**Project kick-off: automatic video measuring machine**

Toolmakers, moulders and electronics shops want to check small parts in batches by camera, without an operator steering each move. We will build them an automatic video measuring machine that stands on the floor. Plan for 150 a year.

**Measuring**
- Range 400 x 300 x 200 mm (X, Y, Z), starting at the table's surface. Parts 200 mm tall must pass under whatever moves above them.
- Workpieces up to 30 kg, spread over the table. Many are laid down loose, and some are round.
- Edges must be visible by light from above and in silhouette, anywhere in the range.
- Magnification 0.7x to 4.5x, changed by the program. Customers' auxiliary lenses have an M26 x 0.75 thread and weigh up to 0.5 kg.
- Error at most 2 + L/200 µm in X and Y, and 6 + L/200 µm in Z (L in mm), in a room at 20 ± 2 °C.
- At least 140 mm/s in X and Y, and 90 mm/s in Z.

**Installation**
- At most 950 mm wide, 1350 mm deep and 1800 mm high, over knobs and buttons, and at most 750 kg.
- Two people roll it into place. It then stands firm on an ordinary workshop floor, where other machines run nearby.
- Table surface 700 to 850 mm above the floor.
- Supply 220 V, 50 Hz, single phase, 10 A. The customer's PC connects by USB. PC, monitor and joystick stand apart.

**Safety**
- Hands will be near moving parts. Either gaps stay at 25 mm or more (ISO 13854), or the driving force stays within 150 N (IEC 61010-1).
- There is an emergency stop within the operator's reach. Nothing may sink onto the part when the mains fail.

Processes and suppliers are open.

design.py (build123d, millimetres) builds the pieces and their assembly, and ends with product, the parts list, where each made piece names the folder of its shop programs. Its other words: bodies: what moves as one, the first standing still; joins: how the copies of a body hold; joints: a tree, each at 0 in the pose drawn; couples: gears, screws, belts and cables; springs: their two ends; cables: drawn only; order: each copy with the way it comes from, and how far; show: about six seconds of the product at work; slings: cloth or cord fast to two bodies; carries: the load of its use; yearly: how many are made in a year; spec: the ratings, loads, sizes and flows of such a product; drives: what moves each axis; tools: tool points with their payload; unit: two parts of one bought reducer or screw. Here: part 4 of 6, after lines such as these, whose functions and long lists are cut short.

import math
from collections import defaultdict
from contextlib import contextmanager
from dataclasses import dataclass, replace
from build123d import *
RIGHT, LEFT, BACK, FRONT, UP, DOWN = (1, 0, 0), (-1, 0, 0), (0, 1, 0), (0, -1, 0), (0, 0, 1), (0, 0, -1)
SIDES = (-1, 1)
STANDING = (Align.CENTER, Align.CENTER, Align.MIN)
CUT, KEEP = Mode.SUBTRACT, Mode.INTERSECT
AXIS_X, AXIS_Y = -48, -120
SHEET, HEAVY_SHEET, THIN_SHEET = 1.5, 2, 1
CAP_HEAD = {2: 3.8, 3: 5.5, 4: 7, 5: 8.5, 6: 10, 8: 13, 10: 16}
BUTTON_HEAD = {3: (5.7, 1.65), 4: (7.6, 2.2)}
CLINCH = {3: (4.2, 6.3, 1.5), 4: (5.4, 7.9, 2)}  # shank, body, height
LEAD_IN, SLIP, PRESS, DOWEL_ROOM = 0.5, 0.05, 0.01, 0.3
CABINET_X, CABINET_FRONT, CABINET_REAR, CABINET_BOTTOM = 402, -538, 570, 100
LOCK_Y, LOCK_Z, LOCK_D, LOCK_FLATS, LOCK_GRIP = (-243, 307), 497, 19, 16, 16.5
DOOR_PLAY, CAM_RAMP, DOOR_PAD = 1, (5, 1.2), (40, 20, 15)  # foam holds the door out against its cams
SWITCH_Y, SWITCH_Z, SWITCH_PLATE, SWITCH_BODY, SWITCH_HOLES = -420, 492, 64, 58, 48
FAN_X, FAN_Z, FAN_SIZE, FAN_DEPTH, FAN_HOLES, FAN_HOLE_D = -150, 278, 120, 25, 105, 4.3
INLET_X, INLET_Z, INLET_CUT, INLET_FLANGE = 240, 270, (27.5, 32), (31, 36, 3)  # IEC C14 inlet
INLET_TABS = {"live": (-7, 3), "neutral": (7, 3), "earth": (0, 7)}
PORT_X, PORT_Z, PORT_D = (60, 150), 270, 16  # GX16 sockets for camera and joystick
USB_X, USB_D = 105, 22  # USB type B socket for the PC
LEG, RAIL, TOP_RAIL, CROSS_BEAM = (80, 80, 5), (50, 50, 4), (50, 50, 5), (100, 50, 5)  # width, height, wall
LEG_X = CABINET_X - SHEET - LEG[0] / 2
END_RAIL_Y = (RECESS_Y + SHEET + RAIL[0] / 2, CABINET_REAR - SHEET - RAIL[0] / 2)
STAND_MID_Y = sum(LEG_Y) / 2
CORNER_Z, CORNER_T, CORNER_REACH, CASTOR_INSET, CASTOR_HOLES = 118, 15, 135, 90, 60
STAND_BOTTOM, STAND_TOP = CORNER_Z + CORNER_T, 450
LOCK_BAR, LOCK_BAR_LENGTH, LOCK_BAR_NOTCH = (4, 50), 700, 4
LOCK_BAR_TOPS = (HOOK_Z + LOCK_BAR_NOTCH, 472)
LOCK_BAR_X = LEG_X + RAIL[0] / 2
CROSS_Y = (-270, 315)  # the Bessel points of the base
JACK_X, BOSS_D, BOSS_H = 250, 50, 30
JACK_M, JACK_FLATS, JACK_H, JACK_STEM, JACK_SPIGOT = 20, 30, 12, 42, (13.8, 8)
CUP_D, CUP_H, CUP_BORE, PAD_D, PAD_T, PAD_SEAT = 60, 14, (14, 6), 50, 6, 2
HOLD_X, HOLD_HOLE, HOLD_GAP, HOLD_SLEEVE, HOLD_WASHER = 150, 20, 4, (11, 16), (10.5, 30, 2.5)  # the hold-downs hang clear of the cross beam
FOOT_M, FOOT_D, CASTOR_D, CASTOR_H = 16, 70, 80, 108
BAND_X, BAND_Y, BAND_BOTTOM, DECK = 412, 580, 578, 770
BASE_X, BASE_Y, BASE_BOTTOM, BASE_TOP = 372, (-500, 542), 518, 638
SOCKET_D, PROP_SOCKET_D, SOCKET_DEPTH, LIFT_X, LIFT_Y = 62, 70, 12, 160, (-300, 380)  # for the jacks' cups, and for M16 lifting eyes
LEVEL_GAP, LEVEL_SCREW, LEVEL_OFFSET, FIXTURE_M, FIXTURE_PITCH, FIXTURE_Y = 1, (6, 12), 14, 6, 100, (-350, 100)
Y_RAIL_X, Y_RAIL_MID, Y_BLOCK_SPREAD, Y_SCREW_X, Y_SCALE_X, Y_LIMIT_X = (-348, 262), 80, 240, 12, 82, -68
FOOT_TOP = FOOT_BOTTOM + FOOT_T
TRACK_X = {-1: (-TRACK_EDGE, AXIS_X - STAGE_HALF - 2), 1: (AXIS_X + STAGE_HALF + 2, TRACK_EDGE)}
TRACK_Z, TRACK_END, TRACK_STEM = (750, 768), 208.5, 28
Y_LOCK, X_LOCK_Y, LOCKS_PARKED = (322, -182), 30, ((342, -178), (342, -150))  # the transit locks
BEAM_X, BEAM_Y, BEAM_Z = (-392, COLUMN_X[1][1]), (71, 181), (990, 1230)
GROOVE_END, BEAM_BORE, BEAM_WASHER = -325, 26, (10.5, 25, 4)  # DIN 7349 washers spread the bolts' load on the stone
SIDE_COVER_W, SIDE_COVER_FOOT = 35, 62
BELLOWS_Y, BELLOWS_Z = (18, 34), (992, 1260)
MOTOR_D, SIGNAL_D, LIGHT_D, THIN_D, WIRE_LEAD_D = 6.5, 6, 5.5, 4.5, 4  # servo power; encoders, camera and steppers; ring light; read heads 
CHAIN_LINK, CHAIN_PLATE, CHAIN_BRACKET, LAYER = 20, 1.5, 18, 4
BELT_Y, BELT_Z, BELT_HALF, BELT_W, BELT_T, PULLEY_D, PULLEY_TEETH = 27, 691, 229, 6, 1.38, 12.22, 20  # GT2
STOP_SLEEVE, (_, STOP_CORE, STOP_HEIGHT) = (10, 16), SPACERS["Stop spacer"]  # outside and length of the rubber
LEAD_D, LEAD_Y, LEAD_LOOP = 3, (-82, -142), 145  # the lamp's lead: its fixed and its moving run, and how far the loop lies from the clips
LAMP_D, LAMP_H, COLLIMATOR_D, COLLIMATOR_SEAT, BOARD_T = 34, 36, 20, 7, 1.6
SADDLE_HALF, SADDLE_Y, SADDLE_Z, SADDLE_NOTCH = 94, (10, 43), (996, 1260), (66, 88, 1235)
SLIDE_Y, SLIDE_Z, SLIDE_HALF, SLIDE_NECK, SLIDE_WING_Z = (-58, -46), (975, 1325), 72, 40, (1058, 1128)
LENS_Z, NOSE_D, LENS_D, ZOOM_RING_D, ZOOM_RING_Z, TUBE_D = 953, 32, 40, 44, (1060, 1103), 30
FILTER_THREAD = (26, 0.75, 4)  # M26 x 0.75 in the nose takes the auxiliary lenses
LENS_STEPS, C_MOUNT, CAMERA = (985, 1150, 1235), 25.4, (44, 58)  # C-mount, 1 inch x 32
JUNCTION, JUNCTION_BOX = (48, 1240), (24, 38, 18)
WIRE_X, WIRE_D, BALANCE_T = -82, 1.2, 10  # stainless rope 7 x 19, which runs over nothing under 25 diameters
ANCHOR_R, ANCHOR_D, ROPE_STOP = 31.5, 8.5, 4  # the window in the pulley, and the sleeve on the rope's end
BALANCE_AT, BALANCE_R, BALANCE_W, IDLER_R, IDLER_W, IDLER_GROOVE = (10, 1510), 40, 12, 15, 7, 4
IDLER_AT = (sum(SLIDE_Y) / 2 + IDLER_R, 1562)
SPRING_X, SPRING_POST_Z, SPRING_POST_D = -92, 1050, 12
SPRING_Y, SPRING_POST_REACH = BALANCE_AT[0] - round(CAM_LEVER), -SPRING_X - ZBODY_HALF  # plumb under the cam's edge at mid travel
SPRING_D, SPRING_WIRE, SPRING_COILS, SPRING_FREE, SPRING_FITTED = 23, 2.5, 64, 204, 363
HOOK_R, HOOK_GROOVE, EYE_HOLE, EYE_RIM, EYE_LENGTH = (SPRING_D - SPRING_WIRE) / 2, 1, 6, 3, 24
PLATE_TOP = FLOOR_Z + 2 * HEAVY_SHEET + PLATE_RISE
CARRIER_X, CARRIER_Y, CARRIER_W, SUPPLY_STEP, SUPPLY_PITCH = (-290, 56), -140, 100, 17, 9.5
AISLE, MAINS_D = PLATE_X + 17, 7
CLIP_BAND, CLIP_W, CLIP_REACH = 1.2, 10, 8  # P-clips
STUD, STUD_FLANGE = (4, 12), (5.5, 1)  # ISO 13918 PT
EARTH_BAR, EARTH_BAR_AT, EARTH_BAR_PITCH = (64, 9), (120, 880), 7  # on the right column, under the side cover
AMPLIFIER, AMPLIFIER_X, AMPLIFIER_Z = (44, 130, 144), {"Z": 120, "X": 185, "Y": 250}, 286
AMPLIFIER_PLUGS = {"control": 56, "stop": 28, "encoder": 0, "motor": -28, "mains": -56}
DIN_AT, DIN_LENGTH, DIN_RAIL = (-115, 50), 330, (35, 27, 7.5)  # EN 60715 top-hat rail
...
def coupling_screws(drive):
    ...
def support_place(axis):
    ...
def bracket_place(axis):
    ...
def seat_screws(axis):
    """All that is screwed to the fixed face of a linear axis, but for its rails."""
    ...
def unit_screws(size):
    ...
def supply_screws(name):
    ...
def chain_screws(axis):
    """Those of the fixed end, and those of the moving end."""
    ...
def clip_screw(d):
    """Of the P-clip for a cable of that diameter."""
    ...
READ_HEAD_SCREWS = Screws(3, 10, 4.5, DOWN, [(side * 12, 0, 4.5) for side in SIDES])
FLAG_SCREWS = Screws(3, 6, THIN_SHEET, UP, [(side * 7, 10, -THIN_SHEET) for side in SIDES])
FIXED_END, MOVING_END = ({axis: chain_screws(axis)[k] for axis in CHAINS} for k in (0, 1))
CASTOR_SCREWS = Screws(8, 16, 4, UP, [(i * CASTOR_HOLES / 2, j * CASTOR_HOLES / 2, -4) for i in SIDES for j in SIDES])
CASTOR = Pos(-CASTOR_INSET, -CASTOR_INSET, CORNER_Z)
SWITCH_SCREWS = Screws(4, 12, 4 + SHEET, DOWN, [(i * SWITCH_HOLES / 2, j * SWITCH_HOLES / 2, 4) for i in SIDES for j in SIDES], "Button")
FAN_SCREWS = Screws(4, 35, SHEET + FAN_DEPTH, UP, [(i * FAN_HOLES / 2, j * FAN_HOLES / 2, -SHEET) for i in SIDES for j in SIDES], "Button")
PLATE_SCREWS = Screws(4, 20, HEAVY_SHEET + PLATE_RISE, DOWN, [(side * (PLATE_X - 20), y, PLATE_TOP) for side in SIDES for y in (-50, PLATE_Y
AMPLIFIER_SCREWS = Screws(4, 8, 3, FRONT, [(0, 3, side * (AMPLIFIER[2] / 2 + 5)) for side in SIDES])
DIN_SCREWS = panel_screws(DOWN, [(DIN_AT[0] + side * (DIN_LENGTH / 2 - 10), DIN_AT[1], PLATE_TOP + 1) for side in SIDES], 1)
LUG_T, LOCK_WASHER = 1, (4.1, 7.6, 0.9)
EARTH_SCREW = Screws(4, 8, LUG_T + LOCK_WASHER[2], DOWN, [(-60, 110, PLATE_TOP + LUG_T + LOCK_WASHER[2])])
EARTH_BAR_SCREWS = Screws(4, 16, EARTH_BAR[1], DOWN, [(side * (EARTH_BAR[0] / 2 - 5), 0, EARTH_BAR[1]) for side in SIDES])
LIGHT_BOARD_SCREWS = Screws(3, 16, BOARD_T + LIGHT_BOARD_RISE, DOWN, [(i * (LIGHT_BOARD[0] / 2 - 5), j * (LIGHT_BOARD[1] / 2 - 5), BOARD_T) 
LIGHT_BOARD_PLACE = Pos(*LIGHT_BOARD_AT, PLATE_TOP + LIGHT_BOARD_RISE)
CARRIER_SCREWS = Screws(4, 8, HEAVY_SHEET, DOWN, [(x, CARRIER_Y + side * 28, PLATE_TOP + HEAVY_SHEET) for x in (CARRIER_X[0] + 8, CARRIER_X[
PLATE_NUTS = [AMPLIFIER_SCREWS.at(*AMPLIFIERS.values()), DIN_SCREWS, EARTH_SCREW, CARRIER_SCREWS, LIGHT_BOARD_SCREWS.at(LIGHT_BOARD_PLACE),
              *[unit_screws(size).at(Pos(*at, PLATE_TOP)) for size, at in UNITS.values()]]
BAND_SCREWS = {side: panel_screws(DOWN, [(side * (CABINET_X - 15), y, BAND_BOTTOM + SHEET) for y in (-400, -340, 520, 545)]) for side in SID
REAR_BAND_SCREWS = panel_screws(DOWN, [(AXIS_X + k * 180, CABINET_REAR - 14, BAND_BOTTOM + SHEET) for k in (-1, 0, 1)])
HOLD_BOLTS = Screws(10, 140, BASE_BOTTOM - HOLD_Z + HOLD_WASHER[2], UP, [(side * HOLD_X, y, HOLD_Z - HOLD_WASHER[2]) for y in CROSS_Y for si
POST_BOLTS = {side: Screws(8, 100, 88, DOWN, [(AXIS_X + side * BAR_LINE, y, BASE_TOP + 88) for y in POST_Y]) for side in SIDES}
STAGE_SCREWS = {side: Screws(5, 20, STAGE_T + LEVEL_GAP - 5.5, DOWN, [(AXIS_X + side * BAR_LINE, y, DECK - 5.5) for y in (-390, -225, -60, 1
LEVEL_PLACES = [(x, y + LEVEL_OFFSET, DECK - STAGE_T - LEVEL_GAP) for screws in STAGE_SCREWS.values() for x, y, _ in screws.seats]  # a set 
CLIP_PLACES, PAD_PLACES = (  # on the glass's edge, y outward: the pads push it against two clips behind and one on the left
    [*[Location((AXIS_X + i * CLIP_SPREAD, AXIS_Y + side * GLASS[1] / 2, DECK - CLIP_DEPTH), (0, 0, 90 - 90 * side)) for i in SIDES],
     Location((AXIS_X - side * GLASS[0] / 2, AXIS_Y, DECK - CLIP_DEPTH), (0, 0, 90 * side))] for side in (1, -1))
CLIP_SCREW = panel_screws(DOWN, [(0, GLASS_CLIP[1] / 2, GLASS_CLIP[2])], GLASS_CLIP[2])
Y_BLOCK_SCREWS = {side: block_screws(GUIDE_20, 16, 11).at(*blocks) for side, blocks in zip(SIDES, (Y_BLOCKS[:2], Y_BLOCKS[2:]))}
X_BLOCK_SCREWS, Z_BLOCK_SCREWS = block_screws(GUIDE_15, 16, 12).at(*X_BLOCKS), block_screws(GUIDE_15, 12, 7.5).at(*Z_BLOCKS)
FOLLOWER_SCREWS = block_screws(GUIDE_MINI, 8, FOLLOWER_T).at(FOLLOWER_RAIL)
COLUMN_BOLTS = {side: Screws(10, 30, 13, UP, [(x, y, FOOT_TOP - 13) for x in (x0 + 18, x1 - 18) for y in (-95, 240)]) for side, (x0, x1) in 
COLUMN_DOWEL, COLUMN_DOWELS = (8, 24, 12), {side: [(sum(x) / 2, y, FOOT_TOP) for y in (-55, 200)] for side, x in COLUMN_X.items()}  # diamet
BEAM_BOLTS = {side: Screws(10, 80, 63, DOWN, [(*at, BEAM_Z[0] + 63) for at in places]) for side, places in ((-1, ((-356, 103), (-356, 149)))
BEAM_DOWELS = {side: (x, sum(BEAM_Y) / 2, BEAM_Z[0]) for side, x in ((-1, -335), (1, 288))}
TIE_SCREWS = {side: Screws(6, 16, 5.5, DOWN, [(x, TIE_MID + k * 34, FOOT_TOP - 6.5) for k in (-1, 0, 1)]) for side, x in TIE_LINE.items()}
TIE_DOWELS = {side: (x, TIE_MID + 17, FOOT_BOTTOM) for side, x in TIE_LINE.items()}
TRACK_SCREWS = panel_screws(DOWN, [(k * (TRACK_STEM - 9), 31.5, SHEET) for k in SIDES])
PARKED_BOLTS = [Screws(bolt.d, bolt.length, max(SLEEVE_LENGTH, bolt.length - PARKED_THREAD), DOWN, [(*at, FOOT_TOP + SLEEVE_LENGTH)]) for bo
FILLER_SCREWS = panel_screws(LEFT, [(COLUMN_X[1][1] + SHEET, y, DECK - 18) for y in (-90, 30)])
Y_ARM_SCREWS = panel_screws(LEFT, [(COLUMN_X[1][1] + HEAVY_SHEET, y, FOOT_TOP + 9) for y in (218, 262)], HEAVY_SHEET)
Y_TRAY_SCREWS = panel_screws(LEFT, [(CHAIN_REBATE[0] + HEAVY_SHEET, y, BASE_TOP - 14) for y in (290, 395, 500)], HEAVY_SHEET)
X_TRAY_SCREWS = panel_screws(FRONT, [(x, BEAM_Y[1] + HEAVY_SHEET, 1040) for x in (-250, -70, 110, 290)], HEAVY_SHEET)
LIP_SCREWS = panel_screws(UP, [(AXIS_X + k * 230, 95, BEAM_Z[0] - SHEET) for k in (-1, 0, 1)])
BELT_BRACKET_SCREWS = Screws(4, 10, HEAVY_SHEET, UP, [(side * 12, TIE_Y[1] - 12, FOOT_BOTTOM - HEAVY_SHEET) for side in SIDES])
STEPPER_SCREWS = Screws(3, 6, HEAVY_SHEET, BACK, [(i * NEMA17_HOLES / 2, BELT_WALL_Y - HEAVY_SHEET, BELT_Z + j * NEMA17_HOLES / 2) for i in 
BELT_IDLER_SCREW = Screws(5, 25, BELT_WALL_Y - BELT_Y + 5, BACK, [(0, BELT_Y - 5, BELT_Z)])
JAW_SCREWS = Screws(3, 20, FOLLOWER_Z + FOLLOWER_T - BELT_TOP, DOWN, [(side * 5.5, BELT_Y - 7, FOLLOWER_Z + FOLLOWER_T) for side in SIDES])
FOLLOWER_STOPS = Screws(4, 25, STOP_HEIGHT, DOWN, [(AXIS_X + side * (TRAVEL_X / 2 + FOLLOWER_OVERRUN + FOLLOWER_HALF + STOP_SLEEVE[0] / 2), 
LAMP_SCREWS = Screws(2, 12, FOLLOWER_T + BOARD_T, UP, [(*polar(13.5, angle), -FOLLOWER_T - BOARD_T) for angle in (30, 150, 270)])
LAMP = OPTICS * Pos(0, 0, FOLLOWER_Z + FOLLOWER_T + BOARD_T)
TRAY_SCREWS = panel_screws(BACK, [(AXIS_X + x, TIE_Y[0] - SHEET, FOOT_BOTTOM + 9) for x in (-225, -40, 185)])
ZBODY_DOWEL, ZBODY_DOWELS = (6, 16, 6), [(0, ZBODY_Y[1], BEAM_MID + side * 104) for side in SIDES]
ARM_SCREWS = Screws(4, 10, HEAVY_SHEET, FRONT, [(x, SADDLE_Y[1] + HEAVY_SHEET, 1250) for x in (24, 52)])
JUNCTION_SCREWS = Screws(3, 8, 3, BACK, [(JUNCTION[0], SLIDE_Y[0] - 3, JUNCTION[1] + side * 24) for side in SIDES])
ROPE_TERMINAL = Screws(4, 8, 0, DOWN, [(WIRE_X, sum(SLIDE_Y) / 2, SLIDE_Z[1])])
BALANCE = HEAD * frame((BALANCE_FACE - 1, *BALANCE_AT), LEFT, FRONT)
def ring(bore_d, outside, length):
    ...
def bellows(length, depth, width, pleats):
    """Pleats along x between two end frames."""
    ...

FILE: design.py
def make_beam_bellows(side):
    length = BEAM_X[1] + SIDE_COVER_W - AXIS_X - SADDLE_HALF if side > 0 else AXIS_X - SADDLE_HALF - BEAM_X[0]
    return bellows(length, BELLOWS_Y[1] - BELLOWS_Y[0], BELLOWS_Z[1] - BELLOWS_Z[0], 24 if side > 0 else 20)


def make_track_bellows(side):
    """One stiffener reaches down and slides on the left rail, or on the stone beside the right one, so that the open bellows doesn't sag."""
    length, pleats = BAND_Y - SHEET - Y_RAIL_MID - TRACK_END, 18
    x, half, foot = 2 + (length - 4) * 10 / pleats, 12, BASE_TOP + GUIDE_20.height * (side < 0)
    with BuildPart() as part:
        add(bellows(length, TRACK_Z[1] - TRACK_Z[0], TRACK_X[side][1] - TRACK_X[side][0], pleats))
        block(x - 0.5, x + 0.5, -half, half, foot - TRACK_Z[0], 1.5)
    return part.part


def make_cable_chain(axis):
    """Each side is the links' inner and outer plates; their pins and stops aren't drawn"""
    chain, place = CHAINS[axis]
    (height, width), inside = chain.outside, chain.inside[1]

    def loop(inset):
        outer, inner = chain.outer - inset, chain.inner + inset
        return [(chain.fixed, -outer), (chain.fixed, -inner), (-inner, -inner, inner), (-inner, inner, inner), (chain.moving, inner),
                (chain.moving, outer), (-outer, outer, outer), (-outer, -outer, outer)]

    with BuildPart() as part:
        prism("y", -width / 2, width / 2, loop(0))
        prism("y", -inside / 2, inside / 2, loop(CHAIN_PLATE), CUT)
        for side in SIDES:
            prism("y", side * (inside / 2 + CHAIN_PLATE), side * (width / 2 - CHAIN_PLATE), loop(CHAIN_PLATE), CUT)
        links = [Pos(x, 0, z) for z, end in ((-chain.radius, chain.fixed), (chain.radius, chain.moving)) for x in range(end - CHAIN_BRACKET - 11, 0, -CHAIN_LINK)]
        with Locations(*links, *[Rot(0, -angle, 0) * Pos(0, 0, chain.radius) for angle in range(18, 180, 24)]):  # between the cross bars
            Box(10, inside, height + 2, mode=CUT)
        for screws in chain_screws(axis):  # the end brackets are open above
            screws = screws.at(place.inverse())
            x, _, z = screws.seats[0]
            block(x - CHAIN_BRACKET / 2, x + CHAIN_BRACKET / 2, -inside / 2, inside / 2, z, z + height, CUT)
            screws.clear()
    return part.part


# ---------------------------------------------------------------- bought: optics and balance

def make_zoom_lens():
    nose, barrel, top = LENS_STEPS
    with BuildPart() as part:
        for low, high, d in ((LENS_Z, nose, NOSE_D), (nose, barrel, LENS_D), (barrel, top, TUBE_D), (top, top + 4, C_MOUNT)):
            rod([(0, 0, low)], UP, d, high - low)
        turned(oblong(LENS_D / 2 - 1, LENS_D, ZOOM_RING_Z[0] - 0.05, ZOOM_RING_Z[1] + 0.05), mode=CUT)
        drill([(0, 0, LENS_Z)], UP, 18, top + 4 - LENS_Z)
        drill([(0, 0, LENS_Z)], UP, COLLIMATOR_D + 0.1, 8)
        drill([(0, 0, LENS_Z)], UP, FILTER_THREAD[0], FILTER_THREAD[2])
    return part.part


def make_zoom_ring():
    return ring(LENS_D - 1.9, ZOOM_RING_D, ZOOM_RING_Z[1] - ZOOM_RING_Z[0])


def make_lens_glass():
    """Plano-convex, its flat face on z = 0."""
    r = COLLIMATOR_D / 2
    with BuildPart() as part:
        with BuildSketch(Plane.XZ):
            with BuildLine():
                Polyline((0, 6), (0, 0), (r, 0), (r, 2.5))
                TangentArc((0, 6), (r, 2.5), tangent=(1, 0))
            make_face()
        revolve(axis=Axis.Z)
    return part.part


def make_camera():
    side, height = CAMERA
    with BuildPart() as part:
        prism("z", 0, height, oblong(-side / 2, side / 2, -side / 2, side / 2, 4))
        drill([(0, 0, 0)], UP, C_MOUNT, 6)
        drill([(0, 0, 0)], UP, 18, 17.5)  # to the sensor, at the C-mount's flange distance
        rod([(0, 0, height)], UP, 14, 12)
    return part.part


def make_junction_block():
    width, height, depth = JUNCTION_BOX
    x, y, z = JUNCTION[0], SLIDE_Y[0], JUNCTION[1]
    with BuildPart() as part:
        prism("y", y - depth, y, oblong(x - width / 2, x + width / 2, z - height / 2, z + height / 2, 2))
        prism("y", y - JUNCTION_SCREWS.grip, y, oblong(x - 6, x + 6, z - height / 2 - 10, z + height / 2 + 10, 3))
        JUNCTION_SCREWS.clear()
    return part.part


def make_rope_terminal():
    """Swaged on the rope, and screwed into the slide in line with it."""
    with BuildPart() as part:
        hexagon(0, 7, 4)
        rod([(0, 0, 0)], UP, 4, 16)
        rod([(0, 0, 0)], DOWN, ROPE_TERMINAL.d, ROPE_TERMINAL.length)
    return part.part


def make_spring_eye():
    """A swaged end of the rope; the spring hooks into it."""
    with BuildPart() as part:
        half = EYE_HOLE / 2 + EYE_RIM
        prism("x", -1, 1, both_sides([(half, 0, 4), (half, 9, 3), (2, 15)]))
        drill([(-1, 0, half)], RIGHT, EYE_HOLE, 2)
        rod([(0, 0, 2 * half)], UP, 4, EYE_LENGTH - 2 * half)
    return part.part


# ---------------------------------------------------------------- bought: feet, locks and controls

def make_levelling_foot():
    with BuildPart() as part:
        turned([(0, 0), (FOOT_D / 2, 0), (FOOT_D / 2, 5, 3), (13, 22, 2), (0, 22)])
        with BuildSketch(Plane.XY.offset(22)):
            RegularPolygon(9.5, 6, major_radius=False)
        extrude(amount=9)
        rod([(0, 0, 22)], UP, FOOT_M, STAND_BOTTOM)
    return part.part


CASTOR_AXLE = (0, 24, CASTOR_D / 2 - CASTOR_H)


def make_castor_fork():
    _, trail, axle = CASTOR_AXLE
    with BuildPart() as part:
        prism("z", -CASTOR_SCREWS.grip, 0, oblong(-40, 40, -40, 40, 8))
        rod([(0, 0, 0)], DOWN, 58, 20)
        for side in SIDES:
            prism("x", side * 17, side * 20, [(-20, -18), (20, -18), (trail + 14, axle - 10, 10), (trail - 14, axle - 10, 10)])
        rod([(-23, trail, axle)], RIGHT, 12, 46)
        CASTOR_SCREWS.clear()
    return part.part


def make_castor_wheel():
    with BuildPart() as part:
        turned([(-16.8, 6.1), (16.8, 6.1), (16.8, 12), (9, 14), (9, 28), (15, 30), (15, CASTOR_D / 2, 4), (-15, CASTOR_D / 2, 4), (-15, 30), (-9, 28), (-9, 14), (-16.8, 12)], Axis.X)
    return part.part


def make_lock_barrel():
    with BuildPart() as part:
        rod([(0, 0, 0)], DOWN, LOCK_D, LOCK_GRIP)
        block(-LOCK_D, LOCK_D, -LOCK_FLATS / 2, LOCK_FLATS / 2, -LOCK_GRIP, 0, KEEP)
        Cone(11.5, 10, 2.5, align=STANDING)
        Hole(6.55)
    return part.part


def make_lock_cam():
    """Both edges of the cam are ramped, so that it rides up behind the bar."""
    run, rise = CAM_RAMP
    with BuildPart() as part:
        rod([(0, 0, 2.5)], DOWN, 13, LOCK_GRIP + 2.5)
        prism("z", -LOCK_GRIP - 2, -LOCK_GRIP, oblong(-8, 35, -8, 8, 5))
        for side in SIDES:
            prism("x", 14, 35, flipped([(8, -LOCK_GRIP), (8 - run, -LOCK_GRIP), (8, -LOCK_GRIP - rise)], side), CUT)
        block(-4, 4, -1, 1, -8, 2.5, CUT)
    return part.part


def make_door_pad():
    """Drawn free; the upper lock bar squeezes it by a quarter"""
    with BuildPart() as part:
        Box(*DOOR_PAD, align=STANDING)
    return part.part


def make_button_bezel(height):
    with BuildPart() as part:
        Cylinder(14.75, height, align=STANDING)
        chamfer(part.edges().group_by(Axis.Z)[-1], 1)
        rod([(0, 0, 0)], DOWN, 22, 14)
        Hole(6.05)
        drill([(0, 0, height)], DOWN, 22.7, height - 1)
    return part.part


def make_stop_head():
    with BuildPart() as part:
        turned([(0, -12), (6, -12), (6, 6), (11.25, 6), (11.25, 19), (20, 21), (20, 35, 3), (0, 38)])
    return part.part


def make_start_cap():
    with BuildPart() as part:
        turned([(0, -12), (6, -12), (6, 5), (11.25, 5), (11.25, 10, 1), (0, 10)])
    return part.part


def make_contact_block():
    """The fixing ring with two contacts; z = 0 is the back of the panel."""
    with BuildPart() as part:
        rod([(0, 0, 0)], DOWN, 29, 15)
        block(-15, 15, -20, 20, -45, -15)
        drill([(0, 0, 0)], DOWN, 22, 15)
    return part.part


def make_switch_plate():
    with BuildPart() as part:
        prism("z", 0, 4, oblong(-SWITCH_PLATE / 2, SWITCH_PLATE / 2, -SWITCH_PLATE / 2, SWITCH_PLATE / 2, 4))
        Hole(3.05)
        SWITCH_SCREWS.clear()
    return part.part


def make_switch_body():
    with BuildPart() as part:
        prism("z", -SHEET - 50, -SHEET, oblong(-SWITCH_BODY / 2, SWITCH_BODY / 2, -SWITCH_BODY / 2, SWITCH_BODY / 2, 3))
        drill([(0, 0, 0)], DOWN, 6, 20)
        SWITCH_SCREWS.tap(SWITCH_SCREWS.depth)
    return part.part


def make_switch_knob():
    with BuildPart() as part:
        rod([(0, 0, 4)], UP, 40, 7)
        prism("z", 4, 26, both_sides([(7, -23, 5), (4, 23, 3)]))
        rod([(0, 0, 4)], DOWN, 6, 22)
    return part.part


# ---------------------------------------------------------------- bought: electrics

def make_fan_frame():
    with BuildPart() as part:
        prism("z", 0, FAN_DEPTH, oblong(-FAN_SIZE / 2, FAN_SIZE / 2, -FAN_SIZE / 2, FAN_SIZE / 2, 6))
        Hole(FAN_SIZE / 2 - 2)
        with PolarLocations(FAN_SIZE / 4 - 0.5, 4):
            Box(FAN_SIZE / 2 - 1, 5, 3, align=STANDING)
        rod([(0, 0, 0)], UP, 42, 4)
        rod([(0, 0, 0)], UP, 30, 20)
        drill(FAN_SCREWS.along(SHEET), UP, FAN_HOLE_D, FAN_DEPTH)
    return part.part


def make_fan_impeller():
    with BuildPart() as part:
        rod([(0, 0, 4.5)], UP, 42, 19)
        with Locations(*[Rot(0, 0, 360 * k / 7) * Pos(38, 0, 14) * Rot(30, 0, 0) for k in range(7)]):
            Box(37, 17, 1.5)
        drill([(0, 0, 4.5)], UP, 30.1, 15.6)
    return part.part


def make_mains_inlet():
    (width, height), (across, tall, face) = (size / 2 - 0.2 for size in INLET_CUT), INLET_FLANGE
    with BuildPart() as part:
        prism("z", 0, face, oblong(-across / 2, across / 2, -tall / 2, tall / 2, 2))
        prism("z", -24, 0, oblong(-width, width, -height, height, 2.3))
        prism("z", face - 16.5, face, both_sides([(12, -3), (12, 8), (7, 13)]), CUT)
        block(-11, 11, -14, -6.5, face - 1, face, CUT)  # the fuse's drawer
        for side in SIDES:  # the snaps behind the panel
            prism("y", -4, 4, flipped([(width, -SHEET), (width + 0.9, -SHEET), (width, -SHEET - 7)], side))
        for x, y in INLET_TABS.values():
            block(x - 0.4, x + 0.4, y - 3.15, y + 3.15, -32, -24)
    return part.part


def make_socket():
    with BuildPart() as part:
        rod([(0, 0, -10)], UP, PORT_D, 18)
        rod([(0, 0, 0)], UP, 19, 2)
        drill([(0, 0, 8)], DOWN, 13, 8)
    return part.part


def make_usb_socket():
    with BuildPart() as part:
        rod([(0, 0, -24)], UP, USB_D, 24)
        rod([(0, 0, 0)], UP, 26, 3)
        prism("z", -6, 3, both_sides([(4.25, -3.9), (4.25, 2.4), (2.8, 3.9)]), CUT)  # USB type B
    return part.part


def make_amplifier():
    width, depth, height = AMPLIFIER
    with BuildPart() as part:
        block(-width / 2, width / 2, 0, depth, -height / 2, height / 2)
        block(-width / 2, width / 2, 0, AMPLIFIER_SCREWS.grip, -height / 2 - 10, height / 2 + 10)
        for y in range(12, depth - 30, 8):  # heat sink
            block(width / 2 - 10, width / 2, y, y + 5, -height / 2, height / 2, CUT)
        for z in AMPLIFIER_PLUGS.values():
            block(-8, 8, depth, depth + 12, z - 11, z + 11)
        AMPLIFIER_SCREWS.clear()
    return part.part


def make_unit(name):
    """A closed unit with two lugs, and a terminal strip along its front."""
    size = length, width, height = UNITS[name][0]
    with BuildPart() as part:
        block(-length / 2, length / 2, -width / 2, width / 2, 0, height)
        block(-length / 2 + 3, length / 2 - 3, -width / 2, 12 - width / 2, height / 2, height, CUT)
        prism("z", 0, 2, oblong(-length / 2 - 12, length / 2 + 12, -10, 10, 3))
        unit_screws(size).clear()
    return part.part


def make_supply(name):
    length, width, height = SUPPLIES[name][0]
    with BuildPart() as part:
        Box(length, width, height, align=STANDING)
        block(length / 2 - SUPPLY_STEP, length / 2, 3 - width / 2, width / 2 - 3, height / 2, height, CUT)  # over the terminals
        supply_screws(name).tap(3)
    return part.part


def make_p_clip(d):
    """Closed round a cable that runs along y."""
    with BuildPart() as part:
        rod([(0, -CLIP_W / 2, d / 2 + CLIP_BAND)], BACK, d + 2 * CLIP_BAND, CLIP_W)
        block(0, d / 2 + CLIP_REACH + CLIP_W / 2, -CLIP_W / 2, CLIP_W / 2, 0, 2 * CLIP_BAND)
        drill([(0, -CLIP_W / 2, d / 2 + CLIP_BAND)], BACK, d, CLIP_W)
        clip_screw(d).clear()
    return part.part


def make_weld_stud():
    with BuildPart() as part:
        rod([(0, 0, 0)], UP, *STUD_FLANGE)
        rod([(0, 0, 0)], UP, *STUD)
        chamfer(part.edges().group_by(Axis.Z)[-1], 0.4)
    return part.part


def make_din_rail():
    width, web, height = DIN_RAIL
    half = [(web / 2, 0), (web / 2, height - 1), (width / 2, height - 1), (width / 2, height), (web / 2 - 1, height), (web / 2 - 1, 1)]
    with BuildPart() as part:
        prism("x", -DIN_LENGTH / 2, DIN_LENGTH / 2, both_sides(half))
        DIN_SCREWS.at(Pos(*DIN_AT, PLATE_TOP).inverse()).clear()
    return part.part

def make_rail_module(name):
    """Snaps over the lips of the rail; z = 0 is the rail's top."""
    (width, length, height), lip = MODULES[name][0], DIN_RAIL[0] / 2
    catch = [(lip, 0), (lip, -1), (lip - 0.6, -1), (lip + 0.3, -3.5), (lip + 1.3, -3.5), (lip + 1.3, 0)]
    with BuildPart() as part:
        prism("x", -width / 2, width / 2, both_sides([(length / 2, 0), (length / 2, 0.65 * height), (length / 4, 0.65 * height), (length / 4, height)]))
        for side in SIDES:
            prism("x", -width / 2, width / 2, flipped(catch, side))
    return part.part


def make_earth_bar():
    """Six ways across it, each with its clamping screw."""
    length, side = EARTH_BAR
    ways = [(k - 2.5) * EARTH_BAR_PITCH for k in range(6)]
    with BuildPart() as part:
        Box(length, side, side, align=STANDING)
        rod([(x, 0, side) for x in ways], UP, 5.5, 3)
        drill([(x, -side / 2, side / 2) for x in ways], BACK, WIRE_LEAD_D + 0.5, side)
        EARTH_BAR_SCREWS.clear()
    return part.part


def make_earth_lug():
    with BuildPart() as part:
        prism("z", 0, LUG_T, oblong(-4, 4, -4, 16, 3))
        Hole(2.15)
        rod([(0, 8, 2.5)], BACK, 5, 8)
    return part.part


# ---------------------------------------------------------------- bought: fasteners

def hexagon(z, flats, height, mode=Mode.ADD):
    extrude(Pos(0, 0, z) * Face(Wire.make_polygon([polar(flats / math.sqrt(3), angle) for angle in range(0, 360, 60)])), height, dir=UP, mode=mode)


def make_cap_screw(d, length):
    with BuildPart() as part:
        turned([(0, -length), (0.4 * d, -length), (d / 2, 0.1 * d - length), (d / 2, 0), (CAP_HEAD[d] / 2, 0), (CAP_HEAD[d] / 2, 0.9 * d), (CAP_HEAD[d] / 2 - 0.1 * d, d), (0, d)])
        hexagon(0.45 * d, 0.8 * d, d, CUT)
    return part.part


def make_button_screw(d, length):
    head, height = BUTTON_HEAD[d]
    with BuildPart() as part:
        turned([(0, -length), (0.4 * d, -length), (d / 2, 0.1 * d - length), (d / 2, 0), (head / 2, 0), (head / 2, 0.4 * height, 0.3 * height), (0.4 * d, height), (0, height)])
        hexagon(0.4 * height, 0.625 * d, d, CUT)
    return part.part


def make_set_screw(d, length):
    with BuildPart() as part:
        turned([(0, -length), (0.38 * d, -length), (d / 2, 0.12 * d - length), (d / 2, 0), (0, 0)])
        hexagon(-0.4 * length, d / 2, length, CUT)
    return part.part


def make_nut(d, flats, height):
    with BuildPart() as part:
        hexagon(0, flats, height)
        Hole(d / 2)
    return part.part


def make_clinch_nut(d):
    shank, body, height = CLINCH[d]
    with BuildPart() as part:
        Cylinder(body / 2, height, align=STANDING)
        rod([(0, 0, 0)], DOWN, shank, 0.9)
        Hole(d / 2)
    return part.part


def make_standoff(d, length):
    with BuildPart() as part:
        hexagon(0, CAP_HEAD[d], length)
        rod([(0, 0, 0)], DOWN, d, 2 * d)
        drill([(0, 0, length)], DOWN, d, 9)
    return part.part


def make_spacer(d, outside, length):
    return ring(d + 0.2, outside, length)


def make_dowel(d, length):
    with BuildPart() as part:
        Cylinder(d / 2, length, align=STANDING)
        chamfer(part.edges().filter_by(GeomType.CIRCLE), d / 10)
    return part.part


def make_diamond_pin(d, length, head):
    """Its shank is a press fit. Its head is relieved to two lands, on x, and forgives 0.1 in the holes' distance."""
    with BuildPart() as part:
        add(make_dowel(d - SLIP, length))
        add(make_dowel(d + 2 * PRESS, length - head))
        for side in SIDES:
            prism("z", length - head, length, both_sides([(0.1 * d, side * 0.35 * d), (d / 2, side * d / 8), (d / 2, side * d)]), CUT)
    return part.part


# ---------------------------------------------------------------- putting it together: each copy gets its place, its body and its step

PLACES, BODIES, JOINS, STEPS, FASTENERS = defaultdict(list), defaultdict(list), [], [[]], {}
LOCKED = ", thread lock"  # on what turns, and on axles


def toward(place, way):
    return tuple(Plane(place * frame((0, 0, 0), way)).z_dir)


def lay(name, body, place):
    PLACES[name].append(place)
    BODIES[body].append(f"{name}-{len(PLACES[name])}")
    return BODIES[body][-1]


def step(names, way, travel):
    """way: where the copies come from, a list of moves outward, or "wound"."""
    how = {"in_place": way} if isinstance(way, str) else {"path": [list(move) for move in way]} if isinstance(way, list) else {"from": [round(v, 4) + 0 for v in way], "travel": travel}
    STEPS[-1].append({"put": names, **how})
    return names


def put(name, body, places, way, travel=250):
    return step([lay(name, body, place) for place in (places if isinstance(places, list) else [places])], way, travel)


def put_unit(parts, place, way, travel=250):
    """The parts of one bought unit, by name and body."""
    return step([lay(name, body, place) for name, body in parts.items()], way, travel)


@contextmanager
def group(name, way, travel=250):
    """What is built aside, and then goes in as one."""
    STEPS.append([])
    yield
    steps = STEPS.pop()
    STEPS[-1].append({"group": name, "steps": steps})
    step([f"@{name}"], way, travel)


def join(first, second, how):
    JOINS.extend([a, b, how] for a in first for b in second)


def fasten(body, *sets, locked=False, path=None):
    for screws in sets:
        name, out = f"{screws.head} screw M{screws.d}x{screws.length}" + LOCKED * locked, tuple(-v for v in screws.way)
        FASTENERS[name] = f"{'ISO4762' if screws.head == 'Cap' else 'ISO7380'} M{screws.d}x{screws.length}"
        put(name, body, [frame(seat, out) for seat in screws.seats], path or out, screws.length + 15)


def set_screw_name(d, length, locked=False):
    name = f"Set screw M{d}x{length}" + LOCKED * locked
    FASTENERS[name] = f"ISO4026 M{d}x{length}"
    return name


def set_screws(body, d, length, centre, radius, angles, locked=True):
    """Their tips bear on a shaft of that radius."""
    for angle in angles:
        place = centre * frame((*polar(radius + length, angle), 0), (*polar(1, angle), 0))
        put(set_screw_name(d, length, locked), body, place, toward(place, UP), length + 15)


def press_nuts(body, sheet, screws, t=SHEET):
    join(put(f"Clinch nut M{screws.d}", body, [frame(point, screws.way) for point in screws.along(screws.grip + t)], screws.way, 15), sheet, "press")


def put_sheet(name, body, place, way, *nuts):
    """A sheet, with its earth stud and the clinch nuts for those screws put on first."""
    with group(name.lower(), way):
        sheet = put(name, body, place, UP)
        for screws in nuts:
            press_nuts(body, sheet, screws, HEAVY_SHEET)
        if sheet[0] in EARTH_STUDS:
            weld_stud(*sheet)
            fit_earth(*sheet)


def standoffs(body, length, posts):
    out = tuple(-v for v in posts.way)
    put(f"Standoff M{posts.d}x{length}", body, [frame(seat, out) for seat in posts.seats], out, 30)


def press_dowels(name, body, pieces, size, places):
    """The round pin locates; the diamond pin only clocks, and forgives the holes' distance. Both are captive in blind holes."""
    for kind, piece, place in zip(("dowel", "diamond pin"), pieces, places):
        join(put(f"{name} {kind}", body, place * Pos(0, 0, size[2] - size[1]), toward(place, UP), 40), [piece], "press")


def fit_bearing(name, inner, outer, place, way):
    """Returns its inner and its outer ring, each as a list."""
    return [[copy] for copy in put_unit({f"{name} inner ring": inner, f"{name} outer ring": outer}, place, way, 70)]


def fit_guides(axis, guide, length, rails, blocks, fixed, moving):
    put(f"{axis} rail", fixed, rails, toward(rails[0], UP))
    fasten(fixed, rail_screws(guide, length).at(*rails))
    for side, ends in zip(SIDES, (blocks[0::2], blocks[1::2])):
        put(f"{axis} guide block", moving, ends, toward(rails[0], (side, 0, 0)), length / 2 + 100)


def fit_drive(axis, fixed, moving):
    drive, travel, place = DRIVES[axis]
    end, spin, width = thread_length(drive, travel), f"{axis} screw", drive.fixed[2]
    near, far, motor = toward(place, LEFT), toward(place, RIGHT), place * Pos(-drive.length, 0, 0)
    coupling_at = place * Pos((drive.motor[5] - drive.length - JOURNAL - STUB) / 2, 0, 0)

    def sized(name):
        return f"Z {name.lower()}" if axis == "Z" else name

    def at(x):
        return place * frame((x, 0, 0), RIGHT, BACK)

    with group(f"{axis} drive", toward(place, UP)):
        screw = step([lay(f"{axis} ball screw", spin, place), lay(f"{axis} ball nut", moving, bracket_place(axis))], far, 100)[:1]
        put(sized("Nut bracket"), moving, bracket_place(axis), far, end)
        join(put(sized("Buffer"), fixed, at(CAP_T), near, 100), put(sized("Bearing cap"), fixed, place, near, 100), "glue")
        for x in (-width, -2 * width):
            join(fit_bearing(sized("Fixed bearing"), spin, fixed, at(x), near)[0], screw, "press")  # the journals come ground to j5 and are drawn at size
        put(sized("Bearing spacer"), spin, at(-2 * width - SPACER), near, 60)
        put(sized("Bearing nut") + LOCKED, spin, place * frame((-2 * width - SPACER, 0, 0), LEFT, BACK), near, 60)
        put(sized("Drive housing"), fixed, place, near, 100)
        fasten(fixed, cap_screws(drive).at(place))
        buffer, support = put(sized("Buffer"), fixed, at(end - SUPPORT_LIP - BUFFER_T), far, 60), put(sized("End support"), fixed, support_place(axis), far, 60)
        join(buffer, support, "glue")
        join(fit_bearing(sized("End bearing"), spin, fixed, at(end), far)[0], screw, "press")
        join(put(sized("Circlip"), spin, at(end + drive.floating[2]), far, 30), screw, "snap")
        coupling = put(sized("Coupling"), spin, coupling_at, near, 100)
        parts = {f"{axis} servo rotor": spin, f"{axis} servo stator": fixed, f"{axis} servo encoder": fixed, **({"Z servo brake": fixed} if axis == "Z" else {})}
        join(coupling, screw + put_unit(parts, motor, near, 80)[:1], "clamp")
        fasten(fixed, motor_screws(drive).at(place))
        fasten(spin, coupling_screws(drive).at(coupling_at), locked=True)
    put("Slot switch", fixed, LIMITS[axis], toward(place, UP))
    fasten(fixed, *seat_screws(axis))


def fit_nut(axis, body):
    """Once its bracket is fast to the guided piece, the nut finds the screw's line, and only then is its flange tightened."""
    drive, place = DRIVES[axis][0], bracket_place(axis)
    fasten(body, bracket_screws(drive).at(place))
    fasten(body, nut_screws(drive).at(place), path=[[round(far * v) for v in toward(place, way)] for way, far in ((LEFT, 90), (UP, 200))])


def fit_scale(axis, body, seat):
    join(put(f"{axis} scale", body, SENSING[axis][0], toward(SENSING[axis][0], UP)), seat, "glue")
    join(put("Temperature sensor", body, THERMOMETERS[axis], toward(SENSING[axis][0], UP)), seat, "glue")


def fit_sensors(axis, body):
    """The read head and the flag hang on the moving face."""
    under = toward(READ_HEADS[axis], DOWN)
    put("Read head", body, READ_HEADS[axis], under, 60)
    put("Limit flag", body, FLAGS[axis], under, 60)
    fasten(body, READ_HEAD_SCREWS.at(READ_HEADS[axis]), FLAG_SCREWS.at(FLAGS[axis]))


def weld_stud(sheet):
    body, place = EARTH_STUDS[sheet]
    join(put("Weld stud", body, place, toward(place, UP), 30), [sheet], "weld")  # masked in coating


def fit_earth(sheet, *onward):
    (body, place), z = EARTH_STUDS[sheet], STUD_FLANGE[1]
    for name, height in (("Earth lug", LUG_T), ("Lock washer", LOCK_WASHER[2]), ("Nut M4", 0)):
        put(name, body, place * Pos(0, 0, z), [tuple(round(100 * v) for v in toward(place, UP)), *onward])
        z += height


def fit_clips(d, body, *places):
    put(f"P-clip {d}", body, list(places), toward(places[0], UP), 30)
    fasten(body, clip_screw(d).at(*places))


def weld_stand():
    """MIG-welded in a jig, the panels stitched to the legs, and coated as one."""
    def along_y(x, y, z):
        return Location((x, y, z), (0, 0, 90))

    plates = put("Corner plate", "frame", [corner * Pos(0, 0, CORNER_Z) for corner in CORNERS], UP)
    legs = put("Leg", "frame", [corner * frame((0, 0, (STAND_BOTTOM + STAND_TOP) / 2), RIGHT, UP) for corner in CORNERS], UP)
    JOINS.extend([leg, plate, "weld"] for leg, plate in zip(legs, plates))
    sides = {}
    for level, z in (("Lower", STAND_BOTTOM + RAIL[1] / 2), ("Upper", STAND_TOP - TOP_RAIL[1] / 2)):
        sides[level] = put(f"{level} side rail", "frame", [along_y(side * LEG_X, STAND_MID_Y, z) for side in SIDES], UP, 400)
        ends = put(f"{level} end rail", "frame", [Pos(0, y, z) for y in END_RAIL_Y], UP, 400)
        for rail, pair in zip(sides[level] + ends, (legs[1:3], legs[::3], legs[2:], legs[:2])):
            join([rail], pair, "weld")
        if level == "Lower":
            join(put("Floor rail", "frame", Pos(0, STAND_MID_Y, z), UP, 400), sides[level], "weld")
            with group("floor", UP, 400):
                floor = put("Cabinet floor", "frame", HERE, UP)
                for screws in (PLATE_SCREWS, clip_screw(MAINS_D).at(*MAINS_CLIPS)):
                    press_nuts("frame", floor, screws, HEAVY_SHEET)
            join(floor, sides[level] + ends, "weld")
    beams = put("Cross beam", "frame", [Pos(0, y, STAND_TOP - CROSS_BEAM[1] / 2) for y in CROSS_Y], UP)
    join(beams, sides["Upper"], "weld")
    for x, y in JACKS + PROPS:
        join(put("Jack boss", "frame", Pos(x, y, STAND_TOP), UP), [beams[CROSS_Y.index(y)]], "weld")
    for rails, top in zip(sides.values(), LOCK_BAR_TOPS):
        for side, rail in zip(SIDES, rails):
            join(put("Lock bar", "frame", along_y(side * (LOCK_BAR_X + LOCK_BAR[0] / 2), DOOR_MID, top - LOCK_BAR[1] / 2), (side, 0, 0)), [rail], "weld")
    for name, way, pair, end in (("Front panel", FRONT, legs[2:], slice(2)), ("Rear panel", BACK, legs[:2], slice(2, 4))):
        with group(name.lower(), way, 300):
            panel = put(name, "frame", HERE, way)
            for screws in [replace(band, seats=band.seats[end]) for band in BAND_SCREWS.values()] + [REAR_BAND_SCREWS] * (way == BACK):
                press_nuts("frame", panel, screws)
            if way == BACK:
                weld_stud(*panel)
        join(panel, pair, "weld")


def fit_cabinet():
    castors = [Pos((corner * CASTOR).position) for corner in CORNERS]
    for place in castors:
        step([lay("Castor fork", "frame", place), lay("Castor wheel", "frame", place * Pos(CASTOR_AXLE))], DOWN, 150)
    fasten("frame", CASTOR_SCREWS.at(*castors))
    for k, corner in enumerate(CORNERS, 1):
        with group(f"foot {k}", DOWN, 100):
            put("Levelling foot", "frame", corner, UP)
            put("Foot lock nut", "frame", corner * frame((0, 0, CORNER_Z), DOWN), UP, 80)
    with group("electrical plate", [(0, 0, 18), (800, 0, 0)]):  # it goes in, and comes out for service, through the right door
        plate = put("Electrical plate", "frame", HERE, UP)
        for screws in PLATE_NUTS:
            press_nuts("frame", plate, screws, HEAVY_SHEET)
        with group("supplies", UP):
            put("Supply carrier", "frame", HERE, UP)
            for name, (*_, place) in SUPPLIES.items():
                put(name, "frame", place, UP)
                fasten("frame", supply_screws(name).at(place))
        fasten("frame", CARRIER_SCREWS)
        for axis, place in AMPLIFIERS.items():
            put(f"{axis} servo amplifier", "frame", place, UP)
        fasten("frame", AMPLIFIER_SCREWS.at(*AMPLIFIERS.values()))
        for name, (size, at) in UNITS.items():
            put(name, "frame", Pos(*at, PLATE_TOP), UP)
            fasten("frame", unit_screws(size).at(Pos(*at, PLATE_TOP)))
        rail = put("DIN rail", "frame", Pos(*DIN_AT, PLATE_TOP), UP)
        put("Earth lug", "frame", Pos(*EARTH_SCREW.along(EARTH_SCREW.grip)), UP)
        put("Lock washer", "frame", Pos(*EARTH_SCREW.along(LOCK_WASHER[2])), UP)
        fasten("frame", DIN_SCREWS, EARTH_SCREW)
        for name, (_, x) in MODULES.items():
            join(put(name, "frame", Pos(DIN_AT[0] + x, DIN_AT[1], PLATE_TOP + DIN_RAIL[2]), UP), rail, "snap")
        screws = LIGHT_BOARD_SCREWS.at(LIGHT_BOARD_PLACE)
        put("Board spacer", "frame", [Pos(point) for point in screws.along(screws.grip)], UP)
        put("Light board", "frame", LIGHT_BOARD_PLACE, UP)
        fasten("frame", screws)
        put("Plate spacer", "frame", [Pos(point) for point in PLATE_SCREWS.along(PLATE_SCREWS.grip)], DOWN, 30)
    fasten("frame", PLATE_SCREWS)
    fit_clips(MAINS_D, "frame", *MAINS_CLIPS)
    fit_earth("Rear panel-1", (0, 0, 400))
    put_unit({"Fan frame": "frame", "Fan impeller": "frame"}, FAN, [(0, -100, 0), (0, 0, 400)])
    join(put("Mains inlet", "frame", INLET, BACK, 60), ["Rear panel-1"], "snap")
    ports = [frame((x, CABINET_REAR, PORT_Z), BACK) for x in PORT_X]
    put("Socket", "frame", ports, BACK, 40)
    put("Socket nut", "frame", [port * frame((0, 0, -SHEET), DOWN) for port in ports], FRONT, 60)
    usb = frame((USB_X, CABINET_REAR, PORT_Z), BACK, LEFT)
    put("USB socket", "frame", usb, BACK, 40)
    put("USB socket nut", "frame", usb * frame((0, 0, -SHEET), DOWN), FRONT, 60)
    switch = put("Main switch body", "frame", MAIN_SWITCH, [(-40, 0, 0), (0, 0, 150)])
    put("Main switch plate", "frame", MAIN_SWITCH, RIGHT, 60)
    fasten("frame", FAN_SCREWS.at(FAN), SWITCH_SCREWS.at(MAIN_SWITCH))
    put("Nut M4", "frame", [FAN * Pos(point) for point in FAN_SCREWS.along(FAN_SCREWS.grip)], FRONT, 30)
    join(put("Main switch knob", "frame", MAIN_SWITCH, RIGHT, 60), switch, "press")


def fit_doors():
    for side, door in zip(SIDES, DOORS):
        with group(f"{'right' if side > 0 else 'left'} door", [(0, 0, 11), (side * 100, 0, 0)]):
            leaf = put("Door", "frame", door, UP)
            join(leaf, put("Door hook", "frame", door, (-side, 0, 0)), "weld")  # spot welds
            weld_stud(*leaf)
            fit_earth(*leaf)
            locks = [door * frame((0, y - DOOR_MID, LOCK_Z), RIGHT, DOWN) for y in LOCK_Y]
            put("Cam lock barrel", "frame", locks, (side, 0, 0), 40)
            put("Cam lock nut", "frame", [lock * frame((0, 0, -SHEET), DOWN) for lock in locks], (-side, 0, 0), 40)
            put("Cam lock cam", "frame", locks, (-side, 0, 0), 40)
            join(put("Door pad", "frame", [door * frame((-SHEET, y - DOOR_MID, LOCK_BAR_TOPS[1] - LOCK_BAR[1] / 2), LEFT, BACK) for y in LOCK_Y], (-side, 0, 0), 40), leaf, "glue")


def fit_base():
    pads = []
    for k, (x, y) in enumerate(JACKS + PROPS, 1):
        seat = BASE_BOTTOM + SOCKET_DEPTH - PAD_T - ((x, y) in PROPS)  # the props stand 1 mm clear
        under = seat + PAD_SEAT - CUP_H
        with group(f"jack {k}", UP):
            jack = put("Jack", "frame", Pos(x, y, under + CUP_BORE[1] - JACK_SPIGOT[1] - JACK_H), UP)
            put("Jack lock nut", "frame", Pos(x, y, STAND_TOP + BOSS_H), DOWN, 60)
        cup = put("Jack cup", "frame", Pos(x, y, under), UP)
        pads += put("Damping pad", "frame", Pos(x, y, seat), UP)
        join(cup, jack, "rests")
        join(pads[-1:], cup, "glue")
    base = put("Granite base", "frame", HERE, UP)
    join(base, pads[:len(JACKS)], "rests")
    put("Hold-down sleeve", "frame", [Pos(point) for point in HOLD_BOLTS.along(HOLD_WASHER[2])], DOWN, 140)
    put("Hold-down washer", "frame", [Pos(seat) for seat in HOLD_BOLTS.seats], DOWN, 30)
    fasten("frame", HOLD_BOLTS)
    fit_guides("Y", GUIDE_20, Y_RAIL_LENGTH, Y_RAILS, Y_BLOCKS, "frame", "bridge")
    fit_drive("Y", "frame", "bridge")
    fit_scale("Y", "frame", base)
    put_sheet("Y chain tray", "frame", HERE, UP, FIXED_END["Y"])
    fasten("frame", Y_TRAY_SCREWS)


def fit_columns():
    for side, hand in zip(SIDES, ("Left", "Right")):
        with group(f"{hand.lower()} column", UP):
            foot = put(f"{hand} column foot", "bridge", HERE, UP)
            press_dowels("Column", "bridge", 2 * foot, COLUMN_DOWEL, [Pos(point) for point in COLUMN_DOWELS[side]])
            put(f"{hand} column", "bridge", HERE, UP)
            fasten("bridge", COLUMN_BOLTS[side])
            if side > 0:
                for d, place in FOOT_CLIPS.items():
                    fit_clips(d, "bridge", place)
        fasten("bridge", Y_BLOCK_SCREWS[side])
        for end, place in zip(SIDES, TRACK_ENDS[side]):
            put(f"{hand} track bracket", "bridge", place, (0, end, 0))
            fasten("bridge", TRACK_SCREWS.at(place))
    put("Cable chain", "frame", CHAINS["Y"][1], RIGHT, 100)
    fasten("frame", FIXED_END["Y"])
    put_sheet("Y chain arm", "bridge", HERE, RIGHT, MOVING_END["Y"])
    put("Track filler", "bridge", HERE, RIGHT, 100)
    put("Earth bar", "bridge", EARTH_BAR_PLACE, RIGHT, 100)
    put("Transit sleeve", "bridge", [Pos(*at, FOOT_TOP) for at in LOCKS_PARKED], UP, 100)
    fasten("bridge", Y_ARM_SCREWS, MOVING_END["Y"], FILLER_SCREWS, EARTH_BAR_SCREWS.at(EARTH_BAR_PLACE), *PARKED_BOLTS)


def fit_tie():
    left, right = (end * frame((0, BELT_Y, BELT_Z), FRONT, UP) for end in BELT_ENDS)
    with group("tie", UP, 400):
        tie = put("Tie", "bridge", HERE, UP)
        fit_sensors("Y", "bridge")
        with group("lead tray", FRONT, 100):
            press_nuts("bridge", put("Lead tray", "bridge", HERE, FRONT), clip_screw(LEAD_D).at(LEAD_CLIPS["bridge"]))
            fit_clips(LEAD_D, "bridge", LEAD_CLIPS["bridge"])
        fasten("bridge", TRAY_SCREWS)
        with group("belt motor", DOWN, 100):
            put("Stepper bracket", "bridge", BELT_ENDS[1], UP)
            put_unit({"Follower stepper case": "bridge", "Follower stepper rotor": "belt pulley"}, STEPPER, BACK, 60)
            fasten("bridge", STEPPER_SCREWS.at(BELT_ENDS[1]))
            put("Belt pulley", "belt pulley", right, FRONT, 60)
            set_screws("belt pulley", 3, 5, right * Pos(0, 0, -8), 2.5, [0])
        with group("belt idler", DOWN, 100):
            idler = BELT_IDLER_SCREW.at(BELT_ENDS[0])
            put("Idler bracket", "bridge", BELT_ENDS[0], UP)
            put("Belt idler spacer", "bridge", frame(*idler.along(10), BACK), FRONT, 60)
            put_unit({"Belt idler race": "bridge", "Belt idler": "belt idler"}, left, FRONT, 60)
            fasten("bridge", idler, locked=True)
            put("Nut M5", "bridge", frame(*idler.along(idler.grip), BACK), BACK, 30)
        fasten("bridge", BELT_BRACKET_SCREWS.at(*BELT_ENDS))
        put("Timing belt", "bridge", frame((AXIS_X, BELT_Y, BELT_Z), FRONT, RIGHT), "wound")
    join(put("Tie dowel", "bridge", [Pos(point) for point in TIE_DOWELS.values()], UP, 40), tie, "press")
    fasten("bridge", *TIE_SCREWS.values())
    fit_nut("Y", "bridge")
    put("Follower rail", "bridge", FOLLOWER_RAIL, UP)
    fasten("bridge", rail_screws(GUIDE_MINI, FOLLOWER_RAIL_LENGTH).at(FOLLOWER_RAIL))
    put("Follower guide block", "follower", FOLLOWER_RAIL, [((FOLLOWER_RAIL_LENGTH + GUIDE_MINI.block[0] + 1) / 2, 0, 0), (0, 0, 350)])
    for name in ("Stop spacer", "Rubber stop"):
        put(name, "bridge", [Pos(point) for point in FOLLOWER_STOPS.along(STOP_HEIGHT)], UP)
    fasten("bridge", FOLLOWER_STOPS)
    put("Belt jaw", "follower", HEAD, [(0, 0, -2), (0, 60, 0)])
    with group("bottom light", UP):
        put("Follower plate", "follower", HEAD, UP)
        put("Lamp board", "follower", LAMP * Pos(0, 0, -BOARD_T), UP)
        join(put("Lamp tube", "follower", LAMP, UP), put("Collimator lens", "follower", LAMP * Pos(0, 0, LAMP_H - COLLIMATOR_SEAT), UP), "glue")
        fasten("follower", LAMP_SCREWS.at(LAMP))
        fit_clips(LEAD_D, "follower", LEAD_CLIPS["follower"])
    fasten("follower", FOLLOWER_SCREWS, JAW_SCREWS.at(HEAD))


def fit_stage():
    for side, hand in zip(SIDES, ("Left", "Right")):
        put("Stage post", "frame", [Pos(point) for point in POST_BOLTS[side].along(POST_BOLTS[side].grip)], UP)
        put(f"{hand} stage bar", "frame", HERE, UP, 300)
        fasten("frame", POST_BOLTS[side])
    with group("stage plate", UP, 300):
        plate = put("Stage plate", "frame", HERE, UP)
        put(set_screw_name(*LEVEL_SCREW), "frame", [Pos(x, y, z + LEVEL_SCREW[1]) for x, y, z in LEVEL_PLACES], UP, 30)
        put("Glass clip", "frame", CLIP_PLACES, UP)
        fasten("frame", CLIP_SCREW.at(*CLIP_PLACES))
        join(put("Glass pad", "frame", PAD_PLACES, UP), plate, "glue")
    fasten("frame", *STAGE_SCREWS.values())
    join(put("Stage glass", "frame", Pos(AXIS_X, AXIS_Y, DECK), UP, 300), plate, "rests")


def fit_beam():
    press_dowels("Column", "bridge", ("Left column-1", "Right column-1"), COLUMN_DOWEL, [frame(point, UP, BACK) for point in BEAM_DOWELS.values()])
    beam = put("Granite beam", "bridge", HERE, UP)
    put("Beam washer", "bridge", [Pos(point) for bolts in BEAM_BOLTS.values() for point in bolts.along(BEAM_WASHER[2])], UP)
    fasten("bridge", *BEAM_BOLTS.values())
    fit_guides("X", GUIDE_15, X_RAIL_LENGTH, X_RAILS, X_BLOCKS, "bridge", "carriage")
    fit_drive("X", "bridge", "carriage")
    fit_scale("X", "bridge", beam)
    with group("saddle", FRONT):
        saddle = put("Saddle", "carriage", HEAD, FRONT)
        fit_sensors("X", "carriage")
        press_dowels("Saddle", "carriage", 2 * saddle, ZBODY_DOWEL, [HEAD * frame(point, FRONT, RIGHT) for point in ZBODY_DOWELS])
    fasten("carriage", X_BLOCK_SCREWS)
    fit_nut("X", "carriage")
    put_sheet("X chain arm", "carriage", HEAD, UP, MOVING_END["X"])
    put_sheet("X chain tray", "bridge", HERE, BACK, FIXED_END["X"])
    put("Beam lip", "bridge", HERE, FRONT, 400)
    put("X cable chain", "bridge", CHAINS["X"][1], BACK)
    fasten("carriage", ARM_SCREWS.at(HEAD), MOVING_END["X"])
    fasten("bridge", X_TRAY_SCREWS, LIP_SCREWS, FIXED_END["X"])


SPRING_FOOT = HEAD * frame((SPRING_X, SPRING_Y, SPRING_POST_Z - SPRING_POST_D / 2 + HOOK_GROOVE - SPRING_WIRE / 2), UP, BACK)
SPRING_EYE = SPRING_FOOT * Pos(0, 0, SPRING_FITTED - SPRING_WIRE / 2 - EYE_RIM - 0.1)

ROPE_STOP_PLACE = BALANCE * frame((-ANCHOR_R - math.sqrt(ANCHOR_D ** 2 - ROPE_STOP ** 2) / 2, 0, BALANCE_W / 2), RIGHT)
WIRE_IDLER = HEAD * frame((WIRE_X + IDLER_GROOVE, *IDLER_AT), LEFT, FRONT)
